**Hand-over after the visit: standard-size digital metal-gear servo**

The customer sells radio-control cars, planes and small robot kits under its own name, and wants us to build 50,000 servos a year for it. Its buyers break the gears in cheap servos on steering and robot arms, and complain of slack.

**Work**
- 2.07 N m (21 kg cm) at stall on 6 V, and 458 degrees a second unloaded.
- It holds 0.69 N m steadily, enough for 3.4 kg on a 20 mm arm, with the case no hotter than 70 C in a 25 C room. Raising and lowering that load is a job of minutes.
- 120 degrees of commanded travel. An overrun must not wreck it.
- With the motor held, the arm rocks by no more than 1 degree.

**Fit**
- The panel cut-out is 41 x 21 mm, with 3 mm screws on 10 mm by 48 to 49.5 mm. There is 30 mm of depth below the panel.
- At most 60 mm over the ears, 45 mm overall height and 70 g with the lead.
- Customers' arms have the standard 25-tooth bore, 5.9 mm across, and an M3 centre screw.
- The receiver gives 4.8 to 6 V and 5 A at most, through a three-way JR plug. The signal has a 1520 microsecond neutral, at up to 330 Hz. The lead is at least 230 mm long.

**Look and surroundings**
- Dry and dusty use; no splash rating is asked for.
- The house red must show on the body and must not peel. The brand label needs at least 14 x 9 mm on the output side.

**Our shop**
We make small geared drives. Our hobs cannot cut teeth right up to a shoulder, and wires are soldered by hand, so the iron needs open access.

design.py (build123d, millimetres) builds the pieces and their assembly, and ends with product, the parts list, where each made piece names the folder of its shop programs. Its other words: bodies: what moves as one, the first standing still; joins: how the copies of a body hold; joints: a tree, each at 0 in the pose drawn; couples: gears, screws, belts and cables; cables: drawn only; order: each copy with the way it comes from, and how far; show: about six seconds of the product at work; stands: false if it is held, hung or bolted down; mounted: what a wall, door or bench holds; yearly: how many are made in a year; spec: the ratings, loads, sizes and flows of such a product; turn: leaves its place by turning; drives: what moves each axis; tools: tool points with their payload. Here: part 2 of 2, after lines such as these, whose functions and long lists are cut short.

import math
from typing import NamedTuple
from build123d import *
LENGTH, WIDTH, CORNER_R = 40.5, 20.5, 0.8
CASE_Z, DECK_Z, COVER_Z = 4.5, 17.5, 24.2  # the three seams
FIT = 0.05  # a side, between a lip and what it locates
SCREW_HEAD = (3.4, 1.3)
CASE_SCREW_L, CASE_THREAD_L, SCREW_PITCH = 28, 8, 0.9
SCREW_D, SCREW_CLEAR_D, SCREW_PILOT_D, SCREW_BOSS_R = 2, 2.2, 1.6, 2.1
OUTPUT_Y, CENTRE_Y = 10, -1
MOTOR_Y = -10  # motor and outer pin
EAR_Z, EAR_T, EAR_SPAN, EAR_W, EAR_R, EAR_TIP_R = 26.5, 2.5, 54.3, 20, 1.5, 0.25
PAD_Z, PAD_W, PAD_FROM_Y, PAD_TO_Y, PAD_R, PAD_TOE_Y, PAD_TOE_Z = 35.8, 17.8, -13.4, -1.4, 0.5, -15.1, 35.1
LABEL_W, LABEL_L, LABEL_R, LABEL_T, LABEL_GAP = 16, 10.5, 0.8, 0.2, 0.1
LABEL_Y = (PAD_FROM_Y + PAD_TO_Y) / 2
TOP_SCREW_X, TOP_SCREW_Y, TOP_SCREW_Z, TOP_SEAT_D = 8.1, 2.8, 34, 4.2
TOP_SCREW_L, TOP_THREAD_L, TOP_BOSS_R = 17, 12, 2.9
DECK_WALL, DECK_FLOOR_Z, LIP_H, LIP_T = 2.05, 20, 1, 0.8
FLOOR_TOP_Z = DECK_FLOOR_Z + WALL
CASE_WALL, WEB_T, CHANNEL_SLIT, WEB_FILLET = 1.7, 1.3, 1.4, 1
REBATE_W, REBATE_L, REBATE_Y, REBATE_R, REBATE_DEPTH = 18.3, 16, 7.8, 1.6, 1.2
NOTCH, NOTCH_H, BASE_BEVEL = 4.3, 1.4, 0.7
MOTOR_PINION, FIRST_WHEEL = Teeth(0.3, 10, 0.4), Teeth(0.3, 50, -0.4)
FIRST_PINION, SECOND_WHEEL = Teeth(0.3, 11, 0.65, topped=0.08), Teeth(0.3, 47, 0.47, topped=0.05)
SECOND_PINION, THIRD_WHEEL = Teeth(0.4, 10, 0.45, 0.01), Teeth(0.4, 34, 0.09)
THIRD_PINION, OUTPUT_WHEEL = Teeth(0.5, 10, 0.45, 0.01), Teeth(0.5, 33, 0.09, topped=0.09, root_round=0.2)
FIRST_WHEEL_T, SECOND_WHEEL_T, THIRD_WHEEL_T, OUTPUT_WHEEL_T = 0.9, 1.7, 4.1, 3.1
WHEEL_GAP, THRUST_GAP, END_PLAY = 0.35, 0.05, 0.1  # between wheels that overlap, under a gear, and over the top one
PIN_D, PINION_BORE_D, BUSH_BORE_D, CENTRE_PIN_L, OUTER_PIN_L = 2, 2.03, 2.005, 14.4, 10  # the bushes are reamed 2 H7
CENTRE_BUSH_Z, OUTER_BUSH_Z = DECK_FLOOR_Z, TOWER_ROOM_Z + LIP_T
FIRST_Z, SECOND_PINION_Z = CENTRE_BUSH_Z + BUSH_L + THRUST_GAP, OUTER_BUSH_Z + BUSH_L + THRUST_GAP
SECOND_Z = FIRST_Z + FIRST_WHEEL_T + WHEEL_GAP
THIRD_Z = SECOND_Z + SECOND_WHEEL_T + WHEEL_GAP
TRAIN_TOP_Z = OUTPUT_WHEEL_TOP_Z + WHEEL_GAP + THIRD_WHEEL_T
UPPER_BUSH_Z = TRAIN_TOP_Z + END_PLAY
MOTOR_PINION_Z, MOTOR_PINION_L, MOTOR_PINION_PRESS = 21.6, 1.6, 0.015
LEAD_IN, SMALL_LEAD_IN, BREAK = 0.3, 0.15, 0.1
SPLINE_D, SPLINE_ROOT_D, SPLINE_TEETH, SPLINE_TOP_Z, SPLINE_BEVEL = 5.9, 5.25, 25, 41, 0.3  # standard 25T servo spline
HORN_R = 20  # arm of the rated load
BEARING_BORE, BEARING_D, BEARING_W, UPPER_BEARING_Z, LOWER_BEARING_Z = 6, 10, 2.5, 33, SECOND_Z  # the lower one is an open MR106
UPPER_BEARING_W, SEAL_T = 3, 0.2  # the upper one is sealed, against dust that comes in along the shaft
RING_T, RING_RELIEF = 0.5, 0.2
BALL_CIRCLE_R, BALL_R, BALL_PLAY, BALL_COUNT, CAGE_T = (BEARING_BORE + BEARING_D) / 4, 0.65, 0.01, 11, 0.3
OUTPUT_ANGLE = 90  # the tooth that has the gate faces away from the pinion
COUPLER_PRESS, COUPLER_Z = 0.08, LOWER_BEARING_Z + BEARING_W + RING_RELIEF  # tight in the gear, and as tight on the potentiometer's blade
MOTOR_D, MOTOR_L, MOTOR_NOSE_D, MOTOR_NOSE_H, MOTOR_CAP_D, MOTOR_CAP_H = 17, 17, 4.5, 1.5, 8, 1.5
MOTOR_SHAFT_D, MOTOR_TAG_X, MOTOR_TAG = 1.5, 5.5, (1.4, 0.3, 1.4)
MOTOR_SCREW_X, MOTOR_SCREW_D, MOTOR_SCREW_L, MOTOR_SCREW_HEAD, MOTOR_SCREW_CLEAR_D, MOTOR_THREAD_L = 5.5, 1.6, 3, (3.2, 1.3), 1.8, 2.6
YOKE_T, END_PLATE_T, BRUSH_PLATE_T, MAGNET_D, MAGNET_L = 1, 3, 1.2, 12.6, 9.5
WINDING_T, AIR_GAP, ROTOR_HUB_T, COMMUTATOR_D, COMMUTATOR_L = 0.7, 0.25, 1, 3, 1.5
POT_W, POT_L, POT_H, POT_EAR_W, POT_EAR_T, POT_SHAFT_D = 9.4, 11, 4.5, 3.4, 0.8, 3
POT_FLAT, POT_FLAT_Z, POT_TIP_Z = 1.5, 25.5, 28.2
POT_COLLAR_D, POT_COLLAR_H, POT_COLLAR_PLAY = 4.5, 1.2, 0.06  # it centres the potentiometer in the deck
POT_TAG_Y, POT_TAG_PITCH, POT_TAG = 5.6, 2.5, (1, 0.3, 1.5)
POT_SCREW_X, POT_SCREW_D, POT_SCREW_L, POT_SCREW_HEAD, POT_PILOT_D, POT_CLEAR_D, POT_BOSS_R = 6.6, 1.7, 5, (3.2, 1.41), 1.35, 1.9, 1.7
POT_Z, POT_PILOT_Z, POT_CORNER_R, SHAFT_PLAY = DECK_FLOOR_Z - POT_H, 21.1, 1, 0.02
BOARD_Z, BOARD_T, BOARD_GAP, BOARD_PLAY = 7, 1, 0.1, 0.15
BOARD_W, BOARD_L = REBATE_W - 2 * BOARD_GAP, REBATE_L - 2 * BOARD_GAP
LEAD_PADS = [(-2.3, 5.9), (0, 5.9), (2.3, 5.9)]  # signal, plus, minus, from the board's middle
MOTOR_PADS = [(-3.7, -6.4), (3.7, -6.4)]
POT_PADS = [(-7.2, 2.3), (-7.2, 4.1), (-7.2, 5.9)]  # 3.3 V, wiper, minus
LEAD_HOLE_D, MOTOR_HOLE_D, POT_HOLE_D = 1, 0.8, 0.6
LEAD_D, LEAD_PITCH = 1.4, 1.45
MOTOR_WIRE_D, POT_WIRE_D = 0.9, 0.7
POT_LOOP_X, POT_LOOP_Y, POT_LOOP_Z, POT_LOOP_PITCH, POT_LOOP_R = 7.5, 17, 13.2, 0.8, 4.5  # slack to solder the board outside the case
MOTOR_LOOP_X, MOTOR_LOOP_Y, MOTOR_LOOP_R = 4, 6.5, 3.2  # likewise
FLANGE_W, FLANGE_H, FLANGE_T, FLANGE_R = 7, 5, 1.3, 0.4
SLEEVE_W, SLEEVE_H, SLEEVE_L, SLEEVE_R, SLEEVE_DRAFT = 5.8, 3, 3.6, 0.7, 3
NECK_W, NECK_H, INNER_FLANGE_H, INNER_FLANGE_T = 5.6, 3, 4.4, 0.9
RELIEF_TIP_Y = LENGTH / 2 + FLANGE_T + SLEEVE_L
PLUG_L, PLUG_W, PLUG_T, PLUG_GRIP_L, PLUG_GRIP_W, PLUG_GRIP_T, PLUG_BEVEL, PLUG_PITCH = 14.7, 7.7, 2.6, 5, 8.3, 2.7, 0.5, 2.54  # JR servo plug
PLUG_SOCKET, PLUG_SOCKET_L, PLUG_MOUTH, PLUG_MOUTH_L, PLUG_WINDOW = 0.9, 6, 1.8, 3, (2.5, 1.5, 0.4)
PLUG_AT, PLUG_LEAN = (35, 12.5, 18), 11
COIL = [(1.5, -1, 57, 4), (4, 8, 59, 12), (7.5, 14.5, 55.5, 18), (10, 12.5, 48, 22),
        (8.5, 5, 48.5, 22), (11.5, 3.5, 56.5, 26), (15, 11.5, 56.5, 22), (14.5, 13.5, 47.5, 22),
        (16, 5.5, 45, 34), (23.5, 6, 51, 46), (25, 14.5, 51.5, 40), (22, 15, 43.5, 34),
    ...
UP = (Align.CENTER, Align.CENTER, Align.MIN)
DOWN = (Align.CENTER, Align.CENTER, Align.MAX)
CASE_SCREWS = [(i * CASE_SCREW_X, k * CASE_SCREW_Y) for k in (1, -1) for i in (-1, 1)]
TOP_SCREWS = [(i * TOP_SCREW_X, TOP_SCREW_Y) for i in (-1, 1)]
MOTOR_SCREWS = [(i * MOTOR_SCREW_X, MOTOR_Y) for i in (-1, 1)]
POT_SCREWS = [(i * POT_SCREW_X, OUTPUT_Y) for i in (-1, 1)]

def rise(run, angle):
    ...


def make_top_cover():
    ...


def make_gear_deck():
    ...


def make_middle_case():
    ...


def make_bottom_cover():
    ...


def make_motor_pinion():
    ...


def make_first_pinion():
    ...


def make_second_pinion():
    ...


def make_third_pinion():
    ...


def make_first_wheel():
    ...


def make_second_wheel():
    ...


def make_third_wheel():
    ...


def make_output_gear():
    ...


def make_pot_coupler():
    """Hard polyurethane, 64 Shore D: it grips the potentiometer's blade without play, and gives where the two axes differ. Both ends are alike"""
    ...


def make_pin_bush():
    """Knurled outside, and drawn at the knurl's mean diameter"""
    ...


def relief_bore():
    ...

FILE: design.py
def make_strain_relief():
    """Its origin lies on the outside of the end wall."""
    outward = Plane((0, 0, 0), (-1, 0, 0), (0, 1, 0))
    with BuildPart() as relief:
        with BuildSketch(outward):
            RectangleRounded(FLANGE_W, FLANGE_H, FLANGE_R)
        extrude(amount=FLANGE_T)
        fillet(relief.edges().group_by(Axis.Y)[-1], FLANGE_R / 2)
        with BuildSketch(outward.offset(FLANGE_T)):
            RectangleRounded(SLEEVE_W, SLEEVE_H, SLEEVE_R)
        extrude(amount=SLEEVE_L, taper=SLEEVE_DRAFT)
        with BuildSketch(outward):  # neck in the wall's notch
            Rectangle(NECK_W, NECK_H)
        extrude(amount=-CASE_WALL)
        with BuildSketch(outward.offset(-CASE_WALL)):
            RectangleRounded(FLANGE_W, INNER_FLANGE_H, FLANGE_R)
        extrude(amount=-INNER_FLANGE_T)
        with BuildSketch(outward):
            add(relief_bore())
        extrude(amount=FLANGE_T + SLEEVE_L, both=True, mode=Mode.SUBTRACT)
    return relief.part


def make_label():
    with BuildPart() as label:
        with BuildSketch():
            RectangleRounded(LABEL_W, LABEL_L, LABEL_R)
        extrude(amount=LABEL_T)
    return label.part


def make_control_board():
    with BuildPart() as board:
        with BuildSketch():
            RectangleRounded(BOARD_W, BOARD_L, REBATE_R)
            for pads, d in ((LEAD_PADS, LEAD_HOLE_D), (MOTOR_PADS, MOTOR_HOLE_D), (POT_PADS, POT_HOLE_D)):
                with Locations(pads):
                    Circle(d / 2, mode=Mode.SUBTRACT)
        extrude(amount=BOARD_T)
    return board.part


def make_motor_can():
    """Steel yoke, end plates and the fixed inner magnet; its origin is the middle of the front face"""
    with BuildPart() as can:
        Cylinder(MOTOR_D / 2, MOTOR_L, align=DOWN)
        chamfer(can.edges().filter_by(GeomType.CIRCLE), LEAD_IN)
        Cylinder(MOTOR_NOSE_D / 2, MOTOR_NOSE_H, align=UP)
        chamfer(can.edges().group_by(Axis.Z)[-1], LEAD_IN)
        with Locations((0, 0, -END_PLATE_T)):
            Cylinder(MOTOR_D / 2 - YOKE_T, MOTOR_L - END_PLATE_T - BRUSH_PLATE_T, align=DOWN, mode=Mode.SUBTRACT)
            Cylinder(MAGNET_D / 2, MAGNET_L, align=DOWN)
        with Locations((0, 0, -MOTOR_L)):
            Cylinder(MOTOR_CAP_D / 2, MOTOR_CAP_H, align=DOWN)
            with GridLocations(2 * MOTOR_TAG_X, 0, 2, 1):
                Box(*MOTOR_TAG, align=DOWN)
        with GridLocations(2 * MOTOR_SCREW_X, 0, 2, 1):
            Cylinder(MOTOR_SCREW_D / 2, MOTOR_THREAD_L, align=DOWN, mode=Mode.SUBTRACT)
        with Locations((0, 0, -MOTOR_L)):
            Cylinder(MOTOR_SHAFT_D / 2 + SHAFT_PLAY, MOTOR_L + MOTOR_NOSE_H, align=UP, mode=Mode.SUBTRACT)
    return can.part


def make_motor_rotor():
    """Shaft, commutator and the ironless winding, a cup that turns between magnet and yoke"""
    winding_r, hub_z = MAGNET_D / 2 + AIR_GAP, BRUSH_PLATE_T + END_PLAY + COMMUTATOR_L - MOTOR_L
    with BuildPart() as rotor:
        with Locations((0, 0, hub_z)):
            Cylinder(winding_r + WINDING_T, -END_PLATE_T - AIR_GAP - hub_z, align=UP)
            Cylinder(COMMUTATOR_D / 2, COMMUTATOR_L, align=DOWN)
        with Locations((0, 0, hub_z + ROTOR_HUB_T)):
            Cylinder(winding_r, MOTOR_L, align=UP, mode=Mode.SUBTRACT)
        with Locations((0, 0, -MOTOR_L)):
            Cylinder(MOTOR_SHAFT_D / 2, MOTOR_L + MOTOR_PINION_Z + MOTOR_PINION_L - DECK_FLOOR_Z, align=UP)
        chamfer(rotor.edges().group_by(Axis.Z)[-1], SMALL_LEAD_IN)
    return rotor.part


def make_pot_body():
    """Its origin is the middle of the back"""
    with BuildPart() as body:
        with BuildSketch():
            RectangleRounded(POT_W, POT_L, POT_CORNER_R)
        extrude(amount=POT_H)
        Cylinder(POT_COLLAR_D / 2, POT_H + POT_COLLAR_H, align=UP)
        chamfer(body.edges().group_by(Axis.Z)[-1], SMALL_LEAD_IN)
        with BuildSketch():
            SlotCenterToCenter(2 * POT_SCREW_X, POT_EAR_W)
            with GridLocations(2 * POT_SCREW_X, 0, 2, 1):
                Circle(POT_CLEAR_D / 2, mode=Mode.SUBTRACT)
        extrude(amount=POT_EAR_T)
        with Locations((0, POT_TAG_Y - OUTPUT_Y)), GridLocations(POT_TAG_PITCH, 0, 3, 1):
            Box(*POT_TAG, align=DOWN)
        with Locations((0, 0, POT_EAR_T)):
            Cylinder(POT_SHAFT_D / 2 + SHAFT_PLAY, POT_H + POT_COLLAR_H, align=UP, mode=Mode.SUBTRACT)
    return body.part


def make_pot_shaft():
    with BuildPart() as shaft:
        with Locations((0, 0, POT_EAR_T)):
            Cylinder(POT_SHAFT_D / 2, POT_TIP_Z - POT_Z - POT_EAR_T, align=UP)
        chamfer(shaft.edges().group_by(Axis.Z)[-1], LEAD_IN)
        with Locations((0, 0, POT_FLAT_Z - POT_Z)), GridLocations(POT_FLAT + POT_SHAFT_D, 0, 2, 1):
            Box(POT_SHAFT_D, POT_SHAFT_D, POT_H, align=UP, mode=Mode.SUBTRACT)
        with BuildSketch(Plane.XZ.offset(-POT_SHAFT_D / 2)):  # lead-in on both flats
            with Locations((0, POT_TIP_Z - POT_Z)), GridLocations(POT_FLAT, 0, 2, 1):
                RegularPolygon(LEAD_IN, 4)
        extrude(amount=POT_SHAFT_D, mode=Mode.SUBTRACT)
    return shaft.part


def bearing_ring(inside_r, width):
    with BuildPart() as ring:
        with BuildSketch(Plane.XZ) as section:
            with Locations((inside_r, 0)):
                Rectangle(RING_T, width, align=Align.MIN)
            chamfer(section.vertices(), BREAK)
            with Locations((BALL_CIRCLE_R, width / 2)):
                Circle(BALL_R + BALL_PLAY, mode=Mode.SUBTRACT)
        revolve(axis=Axis.Z)
    return ring.part


def make_inner_ring(width=BEARING_W):
    return bearing_ring(BEARING_BORE / 2, width)


def make_outer_ring():
    return bearing_ring(BEARING_D / 2 - RING_T, BEARING_W)


def make_sealed_outer_ring():
    """It carries both seals, whose lips are drawn just clear of the inner ring"""
    inside_r = BEARING_D / 2 - RING_T
    with BuildPart() as ring:
        add(bearing_ring(inside_r, UPPER_BEARING_W))
        with Locations((0, 0, BREAK), (0, 0, UPPER_BEARING_W - BREAK - SEAL_T)):
            Cylinder(inside_r + BREAK, SEAL_T, align=UP)
            Cylinder(BEARING_BORE / 2 + RING_T + SHAFT_PLAY, SEAL_T, align=UP, mode=Mode.SUBTRACT)
    return ring.part


def make_balls(width=BEARING_W):
    with BuildPart() as balls:
        with Locations((0, 0, width / 2)):
            Cylinder(BALL_CIRCLE_R + CAGE_T / 2, CAGE_T)
            Cylinder(BALL_CIRCLE_R - CAGE_T / 2, CAGE_T, mode=Mode.SUBTRACT)
            with PolarLocations(BALL_CIRCLE_R, BALL_COUNT):
                Sphere(BALL_R)
    return balls.part


def plain_pin(length):
    with BuildPart() as pin:
        Cylinder(PIN_D / 2, length, align=UP)
        chamfer(pin.edges().filter_by(GeomType.CIRCLE), LEAD_IN)
    return pin.part


def make_centre_pin():
    return plain_pin(CENTRE_PIN_L)


def make_outer_pin():
    return plain_pin(OUTER_PIN_L)


def pan_screw(d, length, head, pointed=True):
    """A pan head screw with a cross recess."""
    head_d, head_h = head
    tip_r, tip_l = (0.1 * d, 0.8 * d) if pointed else (0.38 * d, 0.12 * d)
    with BuildPart() as screw:
        with BuildSketch(Plane.XZ):
            with BuildLine():
                Polyline((0.33 * head_d, head_h), (0, head_h), (0, -length), (tip_r, -length), (d / 2, tip_l - length), (d / 2, 0), (head_d / 2, 0), (head_d / 2, head_h / 2))
                TangentArc((head_d / 2, head_h / 2), (0.33 * head_d, head_h), tangent=(0, 1))
            make_face()
        revolve(axis=Axis.Z)
        with BuildSketch(Plane.XZ) as wing:
            with Locations((0, head_h)):
                Polygon((-0.32 * head_d, 0), (-0.08 * head_d, -0.8 * head_h), (0.08 * head_d, -0.8 * head_h), (0.32 * head_d, 0), align=None)
        blade = extrude(amount=0.07 * head_d, both=True, mode=Mode.SUBTRACT)
        add(blade.rotate(Axis.Z, 90), mode=Mode.SUBTRACT)
        with Locations((0, 0, head_h)):
            Cone(0.08 * head_d, 0.19 * head_d, 0.8 * head_h, align=DOWN, mode=Mode.SUBTRACT)
    return screw.part


def make_case_screw():
    return pan_screw(SCREW_D, CASE_SCREW_L, SCREW_HEAD, pointed=False)


def make_top_screw():
    return pan_screw(SCREW_D, TOP_SCREW_L, SCREW_HEAD, pointed=False)


def make_pot_screw():
    return pan_screw(POT_SCREW_D, POT_SCREW_L, POT_SCREW_HEAD)


def make_motor_screw():
    return pan_screw(MOTOR_SCREW_D, MOTOR_SCREW_L, MOTOR_SCREW_HEAD, pointed=False)


def make_plug():
    """Its origin is the middle of the end that the lead enters; the sockets open toward -X."""
    with BuildPart() as plug:
        with BuildSketch(Plane.YZ) as section:
            Rectangle(PLUG_T, PLUG_W)
            chamfer(section.vertices().group_by(Axis.X)[-1], PLUG_BEVEL)  # the bevels key it
        extrude(amount=-PLUG_L)
        chamfer(plug.edges().group_by(Axis.X)[0], SMALL_LEAD_IN)
        Box(PLUG_GRIP_L, PLUG_GRIP_T, PLUG_GRIP_W, align=(Align.MAX, Align.CENTER, Align.CENTER))
        for x, size, depth in ((0, PLUG_MOUTH, -PLUG_MOUTH_L), (-PLUG_L, PLUG_SOCKET, PLUG_SOCKET_L)):
            with BuildSketch(Plane.YZ.offset(x)):
                with GridLocations(0, PLUG_PITCH, 1, 3):
                    Rectangle(size, size)
            extrude(amount=depth, mode=Mode.SUBTRACT)
        with BuildSketch(Plane.XZ.offset(-PLUG_T / 2)):  # latch windows
            with Locations((-PLUG_L / 2, 0)), GridLocations(0, PLUG_PITCH, 1, 3):
                Rectangle(*PLUG_WINDOW[:2])
        extrude(amount=PLUG_WINDOW[2], mode=Mode.SUBTRACT)
    return plug.part


def meshed(angle, teeth, mate, toward):
    """The angle at which a mate, lying in the direction toward, takes up a gear that stands at angle."""
    return toward + 180 + 180 / mate.count - (angle - toward) * teeth.count / mate.count


THIRD_ANGLE = meshed(OUTPUT_ANGLE, OUTPUT_WHEEL, THIRD_PINION, -90)
SECOND_ANGLE = meshed(THIRD_ANGLE, THIRD_WHEEL, SECOND_PINION, -90)
FIRST_ANGLE = meshed(SECOND_ANGLE, SECOND_WHEEL, FIRST_PINION, 90)
MOTOR_ANGLE = meshed(FIRST_ANGLE, FIRST_WHEEL, MOTOR_PINION, -90)

SERVO = Location((0, 0, EAR_SPAN / 2), (90, 0, 0))
PLUG = Location(PLUG_AT, (0, -PLUG_LEAN, 0))


def place(x=0.0, y=0.0, z=0.0, turn=0.0, over=False):
    return SERVO * Location((x, y, z), (180 * over, 0, turn))


def point(x, y, z):
    return [x, -z, y + EAR_SPAN / 2]


def way(x, y, z):
    return [x, -z, y]


def wire(d, colour, stations):
    return {"d": d, "finish": colour + " plastic", "through": [["case", list(p), list(v)] for p, v in stations]}


def lead_core(k):
    """Core k of the lead (-1, 0, 1), from its pad through the strain relief and round the coil to the plug."""
    pad_x, pad_y = LEAD_PADS[k + 1]
    into_plug = Vector(-1, 0, 0).rotate(Axis.Y, -PLUG_LEAN)
    rows = [(Vector(point(0, RELIEF_TIP_Y - 7, CASE_Z)), 0), (Vector(point(0, RELIEF_TIP_Y, CASE_Z)), 0), *[(Vector(r[:3]), r[3]) for r in COIL],
            (Vector(PLUG_AT) - into_plug * 5 + Vector(0, 2, 0), 90 - PLUG_LEAN), (Vector(PLUG_AT), 90 - PLUG_LEAN), (Vector(PLUG_AT) + into_plug * 5, 90 - PLUG_LEAN)]
    middle = []
    for (a, _), (b, lean), (c, next_lean), (d, _) in zip(rows, rows[1:], rows[2:], rows[3:]):
        middle += [(b, lean), ((b + c) * 0.6 - (a + d) * 0.1, (lean + next_lean) / 2)]  # eighth turns, on the round
    core = []
    for (before, _), (p, lean), (after, _) in zip(middle, middle[1:], middle[2:]):
        along, across = (after - before).normalized(), Vector(1, 0, 0).rotate(Axis.Y, lean)
        core.append(p + (across - along * across.dot(along)).normalized() * k * LEAD_PITCH)
    start, end = Vector(point(k * LEAD_PITCH, RELIEF_TIP_Y, CASE_Z)), (PLUG * Pos(0, 0, -k * PLUG_PITCH)).position
    core = [start, *core, end]
    return [(point(pad_x, pad_y + REBATE_Y, BOARD_Z), way(0, 0.45, -0.9)),
            (point(k * LEAD_PITCH, LENGTH / 2 - CASE_WALL - INNER_FLANGE_T, CASE_Z), way(0, 1, 0)), (start, way(0, 1, 0)),
            *[(p, (after - before).normalized()) for before, p, after in zip(core, core[1:], core[2:])], (end, into_plug), (end + into_plug * PLUG_MOUTH_L, into_plug)]


def motor_wire(side):
    """From a tag round a loop of slack under the board, and up to its pad."""
    (pad_x, pad_y), tag_z = MOTOR_PADS[side > 0], DECK_FLOOR_Z - MOTOR_L - MOTOR_TAG[2] / 2
    outer_x, inner_x = side * (MOTOR_LOOP_X + MOTOR_LOOP_R), side * (MOTOR_LOOP_X - MOTOR_LOOP_R)
    return [(point(side * MOTOR_TAG_X, MOTOR_Y + MOTOR_TAG[1] / 2, tag_z), way(0, 1, 0)), (point(side * MOTOR_TAG_X, CENTRE_Y, tag_z), way(side * 0.1, 1, 0)),
            (point(outer_x, MOTOR_LOOP_Y, tag_z), way(0, 1, 0)), (point(side * MOTOR_LOOP_X, MOTOR_LOOP_Y + MOTOR_LOOP_R, tag_z), way(-side, 0, 0)),
            (point(inner_x, MOTOR_LOOP_Y, tag_z), way(0, -1, 0)), (point(pad_x, pad_y + REBATE_Y, BOARD_Z), way(side * 0.4, -0.2, 1))]


def pot_wire(k):
    """From tag k once round the bay to its pad; the three lie one above the other."""
    (pad_x, pad_y), tag_x, z = POT_PADS[k], (k - 1) * POT_TAG_PITCH, POT_LOOP_Z - k * POT_LOOP_PITCH
    turn_r, tag_z = (POT_LOOP_X - tag_x) / 2, POT_Z - POT_TAG[2]
    fall = (z - tag_z) / (math.pi * turn_r)
    return [(point(tag_x, POT_TAG_Y, tag_z), way(0, -1, fall)), (point(tag_x + turn_r, POT_TAG_Y - turn_r, (tag_z + z) / 2), way(1, 0, fall)),
            (point(POT_LOOP_X, POT_TAG_Y, z), way(0, 1, 0)), (point(POT_LOOP_X, POT_LOOP_Y - POT_LOOP_R, z), way(0, 1, 0)),
            (point(POT_LOOP_X - POT_LOOP_R, POT_LOOP_Y, z), way(-1, 0, 0)), (point(POT_LOOP_R - POT_LOOP_X, POT_LOOP_Y, z), way(-1, 0, 0)),
            (point(pad_x, pad_y + REBATE_Y, BOARD_Z + BOARD_T), way(0, -0.5, -1))]


if __name__ == "__main__":
    bush, case_screw, top_screw, pot_screw, motor_screw = make_pin_bush(), make_case_screw(), make_top_screw(), make_pot_screw(), make_motor_screw()
    upper_seat, lower_seat = [place(0, OUTPUT_Y, z) for z in (UPPER_BEARING_Z, LOWER_BEARING_Z)]
    assembly = Compound(children=[
        place() * make_gear_deck(),  # Gear deck-1
        place() * make_top_cover(),  # Top cover-1
        place() * make_middle_case(),  # Middle case-1
        place() * make_bottom_cover(),  # Bottom cover-1
        place(0, MOTOR_Y, DECK_FLOOR_Z) * make_motor_can(),  # Motor can-1
        place(0, MOTOR_Y, DECK_FLOOR_Z) * make_motor_rotor(),  # Motor rotor-1
        place(0, MOTOR_Y, MOTOR_PINION_Z, MOTOR_ANGLE) * make_motor_pinion(),  # Motor pinion-1
        place(0, CENTRE_Y, FIRST_Z, FIRST_ANGLE) * make_first_wheel(),  # First wheel-1
        place(0, CENTRE_Y, FIRST_Z, FIRST_ANGLE) * make_first_pinion(),  # First pinion-1
        place(0, MOTOR_Y, SECOND_Z, SECOND_ANGLE) * make_second_wheel(),  # Second wheel-1
        place(0, MOTOR_Y, SECOND_PINION_Z, SECOND_ANGLE) * make_second_pinion(),  # Second pinion-1
        place(0, CENTRE_Y, TRAIN_TOP_Z, -THIRD_ANGLE, over=True) * make_third_wheel(),  # Third wheel-1
        place(0, CENTRE_Y, TRAIN_TOP_Z, -THIRD_ANGLE, over=True) * make_third_pinion(),  # Third pinion-1
        place(0, OUTPUT_Y) * make_output_gear(),  # Output gear-1
        place(0, OUTPUT_Y, COUPLER_Z) * make_pot_coupler(),  # Potentiometer coupler-1
        upper_seat * make_inner_ring(UPPER_BEARING_W),  # Sealed bearing inner ring-1
        upper_seat * make_sealed_outer_ring(),  # Sealed bearing outer ring-1
        upper_seat * make_balls(UPPER_BEARING_W),  # Sealed bearing balls-1
        lower_seat * make_inner_ring(),  # Bearing inner ring-1
        lower_seat * make_outer_ring(),  # Bearing outer ring-1
        lower_seat * make_balls(),  # Bearing balls-1
        place(0, CENTRE_Y, CENTRE_BUSH_Z) * make_centre_pin(),  # Centre pin-1
        place(0, MOTOR_Y, OUTER_BUSH_Z) * make_outer_pin(),  # Outer pin-1
        *[place(0, y, z) * bush for y, z in ((CENTRE_Y, CENTRE_BUSH_Z), (MOTOR_Y, OUTER_BUSH_Z), (CENTRE_Y, UPPER_BUSH_Z), (MOTOR_Y, UPPER_BUSH_Z))],  # Pin bush
        place(0, OUTPUT_Y, POT_Z) * make_pot_body(),  # Potentiometer body-1
        place(0, OUTPUT_Y, POT_Z) * make_pot_shaft(),  # Potentiometer shaft-1
        place(0, REBATE_Y, BOARD_Z) * make_control_board(),  # Control board-1
        place(0, LENGTH / 2, CASE_Z) * make_strain_relief(),  # Strain relief-1
        place(0, LABEL_Y, PAD_Z - LABEL_T - FIT) * make_label(),  # Label-1
        *[place(x, y, FLOOR_TOP_Z) * motor_screw for x, y in MOTOR_SCREWS],  # Motor screw
        *[place(x, y, POT_Z, over=True) * pot_screw for x, y in POT_SCREWS],  # Potentiometer screw
        *[place(x, y, TOP_SCREW_Z, 10) * top_screw for x, y in TOP_SCREWS],  # Top screw
        *[place(x, y, NOTCH_H, 45, over=True) * case_screw for x, y in CASE_SCREWS],  # Case screw
        PLUG * make_plug(),  # Plug-1
    ])

ABOVE, BELOW = way(0, 0, 1), way(0, 0, -1)
NYLON = {"material": "PA6-GF30", "finish": "#2b2b2e plastic"}
WHEEL = {"material": "aluminium 7075-T6", "finish": "grey anodised aluminium"}
PINION = {"material": "case-hardening steel 16MnCr5", "finish": "steel"}
MOTOR = "coreless DC motor 17 x 20, shaft 1.5, 6 V, 21200 rpm, stall 16 mN m at 6 A"
POT = "servo potentiometer 5k linear, 220 degrees, collar 4.5, flatted shaft 3"
MR106 = "ball bearing MR106 6 x 10 x 2.5, open"
MR106_SEALED = "ball bearing MR106-2RS 6 x 10 x 3, sealed on both sides"


def case_tapping_screw(length, thread_l, grams):
    return {"bought": f"pan head tapping screw for plastics {SCREW_D} x {length}, small head, blunt tip, cross recess", "material": "steel", "finish": "blackened steel", "grams": grams,
            "threads": [{"male": True, "d": SCREW_D, "pitch": -SCREW_PITCH, "from": [0, 0, thread_l - length], "to": [0, 0, -length]}]}


def put(copies, side=ABOVE, travel=20):
    return {"put": copies, "from": side, "travel": travel}


def numbered(name, *numbers):
    return [f"{name}-{n}" for n in numbers]


def bearing(name):
    return [f"{name} {part}-1" for part in ("inner ring", "outer ring", "balls")]


def spindle(name, y, z):
    return {"name": name, "type": "hinge", "on": "case", "moves": name, "at": point(0, y, z), "axis": ABOVE}


def stage(follows, drive, pinion_teeth, wheel_teeth, between):
    return {"follows": follows, "drive": drive, "ratio": -wheel_teeth.count / pinion_teeth.count, "between": between}


product = {
    "name": "Standard digital metal-gear servo, coreless, 21 kg cm",
    "yearly": 50000,
    "pieces": {
        "Top cover": {"folder": "top_cover", **NYLON},
        "Gear deck": {"folder": "gear_deck", **NYLON},
        "Bottom cover": {"folder": "bottom_cover", **NYLON},
        "Middle case": {"folder": "middle_case", "material": "aluminium 6063-T6", "finish": "#dc2f45 anodised aluminium"},
        "Motor pinion": {"folder": "motor_pinion", "material": "brass C360", "finish": "brass"},
        "First wheel": {"folder": "first_wheel", **WHEEL},
        "Second wheel": {"folder": "second_wheel", **WHEEL},
        "Third wheel": {"folder": "third_wheel", **WHEEL},
        "First pinion": {"folder": "first_pinion", **PINION},
        "Second pinion": {"folder": "second_pinion", **PINION},
        "Third pinion": {"folder": "third_pinion", **PINION},
        "Output gear": {"folder": "output_gear", "material": "case-hardening steel 16MnCr5", "finish": "zinc steel"},
        "Potentiometer coupler": {"folder": "pot_coupler", "material": "TPU", "finish": "white plastic"},
        "Pin bush": {"folder": "pin_bush", "material": "brass C360", "finish": "brass"},
        "Control board": {"folder": "control_board", "material": "FR4", "finish": "green"},
        "Strain relief": {"folder": "strain_relief", "material": "silicone", "finish": "black rubber"},
        "Label": {"folder": "label", "material": "PET", "finish": "#f2493f plastic"},
        "Motor can": {"bought": MOTOR, "material": "steel", "finish": "nickel", "grams": 17.5,
                      "threads": [{"male": False, "d": MOTOR_SCREW_D, "pitch": 0.35, "from": [x, 0, 0], "to": [x, 0, -MOTOR_THREAD_L]} for x, _ in MOTOR_SCREWS]},
        "Motor rotor": {"bought": MOTOR, "material": "copper", "finish": "copper", "grams": 2.8},  # the winding is copper and the shaft is steel
        "Potentiometer body": {"bought": POT, "material": "PBT", "finish": "black plastic", "grams": 1},
        "Potentiometer shaft": {"bought": POT, "material": "brass", "finish": "brass", "grams": 0.7},
        "Bearing inner ring": {"bought": MR106, "material": "bearing steel", "finish": "steel", "grams": 0.2},
        "Bearing outer ring": {"bought": MR106, "material": "bearing steel", "finish": "steel", "grams": 0.28},
        "Bearing balls": {"bought": MR106, "material": "bearing steel", "finish": "steel", "grams": 0.12},
        "Sealed bearing inner ring": {"bought": MR106_SEALED, "material": "bearing steel", "finish": "steel", "grams": 0.24},
        "Sealed bearing outer ring": {"bought": MR106_SEALED, "material": "bearing steel", "finish": "steel", "grams": 0.37},  # with its two rubber seals
        "Sealed bearing balls": {"bought": MR106_SEALED, "material": "bearing steel", "finish": "steel", "grams": 0.12},
        "Centre pin": {"bought": f"hardened ground pin {PIN_D} x {CENTRE_PIN_L}, 60 HRC", "material": "bearing steel", "finish": "steel", "grams": 0.35},
        "Outer pin": {"bought": f"hardened ground pin {PIN_D} x {OUTER_PIN_L}, 60 HRC", "material": "bearing steel", "finish": "steel", "grams": 0.24},
        "Motor screw": {"bought": f"ISO7045 M{MOTOR_SCREW_D}x{MOTOR_SCREW_L}"},  # set with thread-locking compound, which is not drawn
        "Potentiometer screw": {"bought": f"TAPPING {POT_SCREW_D}x{POT_SCREW_L}"},
        "Top screw": case_tapping_screw(TOP_SCREW_L, TOP_THREAD_L, 0.4),
        "Case screw": case_tapping_screw(CASE_SCREW_L, CASE_THREAD_L, 0.7),
        "Plug": {"bought": "JR servo plug, 3 sockets at 2.54, crimped on the lead, 5 A peak", "material": "PA6", "finish": "black plastic", "grams": 0.6},
    },
    "bodies": {
        "case": ["Gear deck-1"],  # the gear pins are free to creep round in their bushes, and the balls roll with the output
        "output": ["Output gear-1", "Sealed bearing inner ring-1", "Bearing outer ring-1", "Potentiometer coupler-1", "Potentiometer shaft-1"],
        "third gear": ["Third wheel-1", "Third pinion-1"],
        "second gear": ["Second wheel-1", "Second pinion-1"],
        "first gear": ["First wheel-1", "First pinion-1"],
        "rotor": ["Motor rotor-1", "Motor pinion-1"],
    },
    "joins": [
        ["Motor pinion-1", "Motor rotor-1", "press"],
        *[[f"{n} pinion-1", f"{n} wheel-1", "press"] for n in ("First", "Second", "Third")],
        ["Potentiometer coupler-1", "Output gear-1", "press"],
        ["Potentiometer shaft-1", "Potentiometer coupler-1", "press"],
        ["Bearing inner ring-1", "Gear deck-1", "press"],
        ["Sealed bearing outer ring-1", "Top cover-1", "press"],
        *[[bush, "Gear deck-1", "press"] for bush in numbered("Pin bush", 1, 2)],
        *[[bush, "Top cover-1", "press"] for bush in numbered("Pin bush", 3, 4)],
        ["Label-1", "Top cover-1", "glue"],
    ],
    "joints": [
        {**spindle("output", OUTPUT_Y, UPPER_BEARING_Z), "range": [-60, 60]},  # the controller's; the hard stops lie beyond it
        spindle("third gear", CENTRE_Y, THIRD_Z),
        spindle("second gear", MOTOR_Y, SECOND_PINION_Z),
        spindle("first gear", CENTRE_Y, FIRST_Z),
        spindle("rotor", MOTOR_Y, DECK_FLOOR_Z),
    ],

    "couples": [
        stage("third gear", "output", THIRD_PINION, OUTPUT_WHEEL, ["Third pinion-1", "Output gear-1"]),
        stage("second gear", "third gear", SECOND_PINION, THIRD_WHEEL, ["Second pinion-1", "Third wheel-1"]),
        stage("first gear", "second gear", FIRST_PINION, SECOND_WHEEL, ["First pinion-1", "Second wheel-1"]),
        stage("rotor", "first gear", MOTOR_PINION, FIRST_WHEEL, ["Motor pinion-1", "First wheel-1"]),
    ],
    # The current limit leaves the stalled motor 5 A and 13.3 mN m at 6 V; the gears pass on 65 %. The rated torque is a third of stall.
    "drives": [{"joint": "output", "by": ["Motor can-1", "Motor rotor-1"], "rated": 0.69, "peak": 2.07, "speed": 458, "brake": False}],
    "tools": [{"on": "Output gear-1", "at": point(HORN_R, OUTPUT_Y, SPLINE_TOP_Z), "payload_kg": 3.4}],  # it hangs on a horn that is not drawn
    # Rails: 4.8 to 6 V, 5 A at stall, from the receiver through the plug and the red and brown cores to J1; there is no fuse, and the host cuts it to stop the servo.
    #        3.3 V, 10 mA, from regulator U2, for controller U1 and the potentiometer.
    # Signal: orange core to J1, then through R5 to U1; 1520 us neutral, up to 330 Hz.
    # Motor: a bridge of four power MOSFETs, Q1 to Q4, to J2, and two wires to the motor's tags. U1 switches each by itself, the upper two through driver U3,
    #        at 40 kHz with dead time. Between the pulses, and to stop, the lower two short the motor, so that its current runs on smoothly.
    # Current: shunt R1, 50 mV at stall, through R2 to the converter of U1, which holds it to 5 A, in a reversal too.
    # Potentiometer: three wires to the pads of RV1; its wiper goes to the converter of U1. There is no holding brake.
    # Heat: it leaves by the motor's seat and the case, at about 21 K a watt in still air. Holding the rated load, the gears' friction is on the motor's side:
    #       it takes 1.1 A at most and 1.7 W, and the case settles near 60 C in a room of 25 C. Lifting it takes 1.7 A, which is a duty of minutes.
    # Overload: U1 sums the square of the current to follow the winding's heat; 2 s into a stall, with the winding under 125 C, it cuts back to 1.2 A.
    # Case heat: thermistor RT1, at the board's edge beside the middle case, goes to the converter of U1, which lowers the limits
    #       of current and speed from 65 C on, down to 1.2 A at 68 C; that still holds the rated load.
    # U1 is programmed at TP1 with these limits, the position loop and the neutral point; that firmware is no part of this design
    "cables": [
        *[wire(LEAD_D, colour, lead_core(k)) for k, colour in ((-1, "#f7922f"), (0, "#ee2430"), (1, "#5a3036"))],
        *[wire(MOTOR_WIRE_D, colour, motor_wire(side)) for side, colour in ((-1, "red"), (1, "black"))],
        *[wire(POT_WIRE_D, colour, pot_wire(k)) for k, colour in enumerate(("red", "white", "black"))],
    ],
    "order": [
        put(["Gear deck-1"]),
        put(numbered("Pin bush", 1, 2)),
        {"group": "first gear", "steps": [put(["First wheel-1"]), put(["First pinion-1"])]},
        # The first wheel is tipped in through the window of the empty tower, and stands on its pin before the motor's pinion slides into mesh.
        {"put": ["@first gear"], "turn": {"at": point(0, CENTRE_Y - FIRST_WHEEL.tip_d / 2, FIRST_Z + FIRST_WHEEL_T), "axis": [1, 0, 0], "angle": 22},
         "path": [way(0, 2.2, rise(2.2, 22)), way(0, 0, 15)]},
        put(["Centre pin-1", "Outer pin-1"]),
        {"group": "motor", "steps": [put(["Motor can-1", "Motor rotor-1"]), put(["Motor pinion-1"])]},
        put(["@motor"], BELOW),
        put(numbered("Motor screw", 1, 2)),
        put(["Potentiometer body-1", "Potentiometer shaft-1"], BELOW),  # its three wires are already on, and the middle case passes over them
        put(numbered("Potentiometer screw", 1, 2), BELOW),
        put(["Middle case-1"], BELOW),
        {"group": "second gear", "steps": [put(["Second wheel-1"]), put(["Second pinion-1"])]},
        put(["@second gear"]),
        put(bearing("Bearing")),
        {"group": "output", "steps": [put(["Output gear-1"]), put(["Potentiometer coupler-1"], BELOW)]},
        put(["@output"]),
        {"group": "third gear", "steps": [put(["Third wheel-1"]), put(["Third pinion-1"], BELOW)]},
        put(["@third gear"]),
        {"group": "cover", "steps": [put(["Top cover-1"]), put(numbered("Pin bush", 3, 4), BELOW), put(bearing("Sealed bearing"), BELOW)]},
        put(["@cover"]),
        put(numbered("Top screw", 1, 2)),
        # The lead comes with its plug; the relief is threaded on and the eight wires are soldered while the board lies beside the case
        put(["Control board-1"], BELOW),
        put(["Strain relief-1"], BELOW),
        put(["Plug-1"], [-1, 0, 0], 5),
        put(["Bottom cover-1"], BELOW),
        put(numbered("Case screw", 1, 2, 3, 4), BELOW, 32),
        put(["Label-1"], travel=8),
    ],
    "show": [{"move": {"output": 60}, "seconds": 1.2}, {"move": {"output": -60}, "seconds": 2}, {"move": {"output": 30}, "seconds": 1.4},
             {"move": {"output": -15}, "seconds": 0.8}, {"move": {"output": 0}, "seconds": 0.6}],
    "stands": False,
    "mounted": ["Top cover-1"],  # screwed into a model's servo bay by its ears
    # The watts are the mean of raising the rated load at 330 degrees a second (9 W) and lowering it (1 W fed back) without a pause, for some minutes; stall draws 27 W
    "spec": {"grams": 61, "volts": 6, "watts": 4, "loads": [{"joint": "output", "newton_metres": 2.07}], "mates": [["Output gear-1", "M3"]]},
}
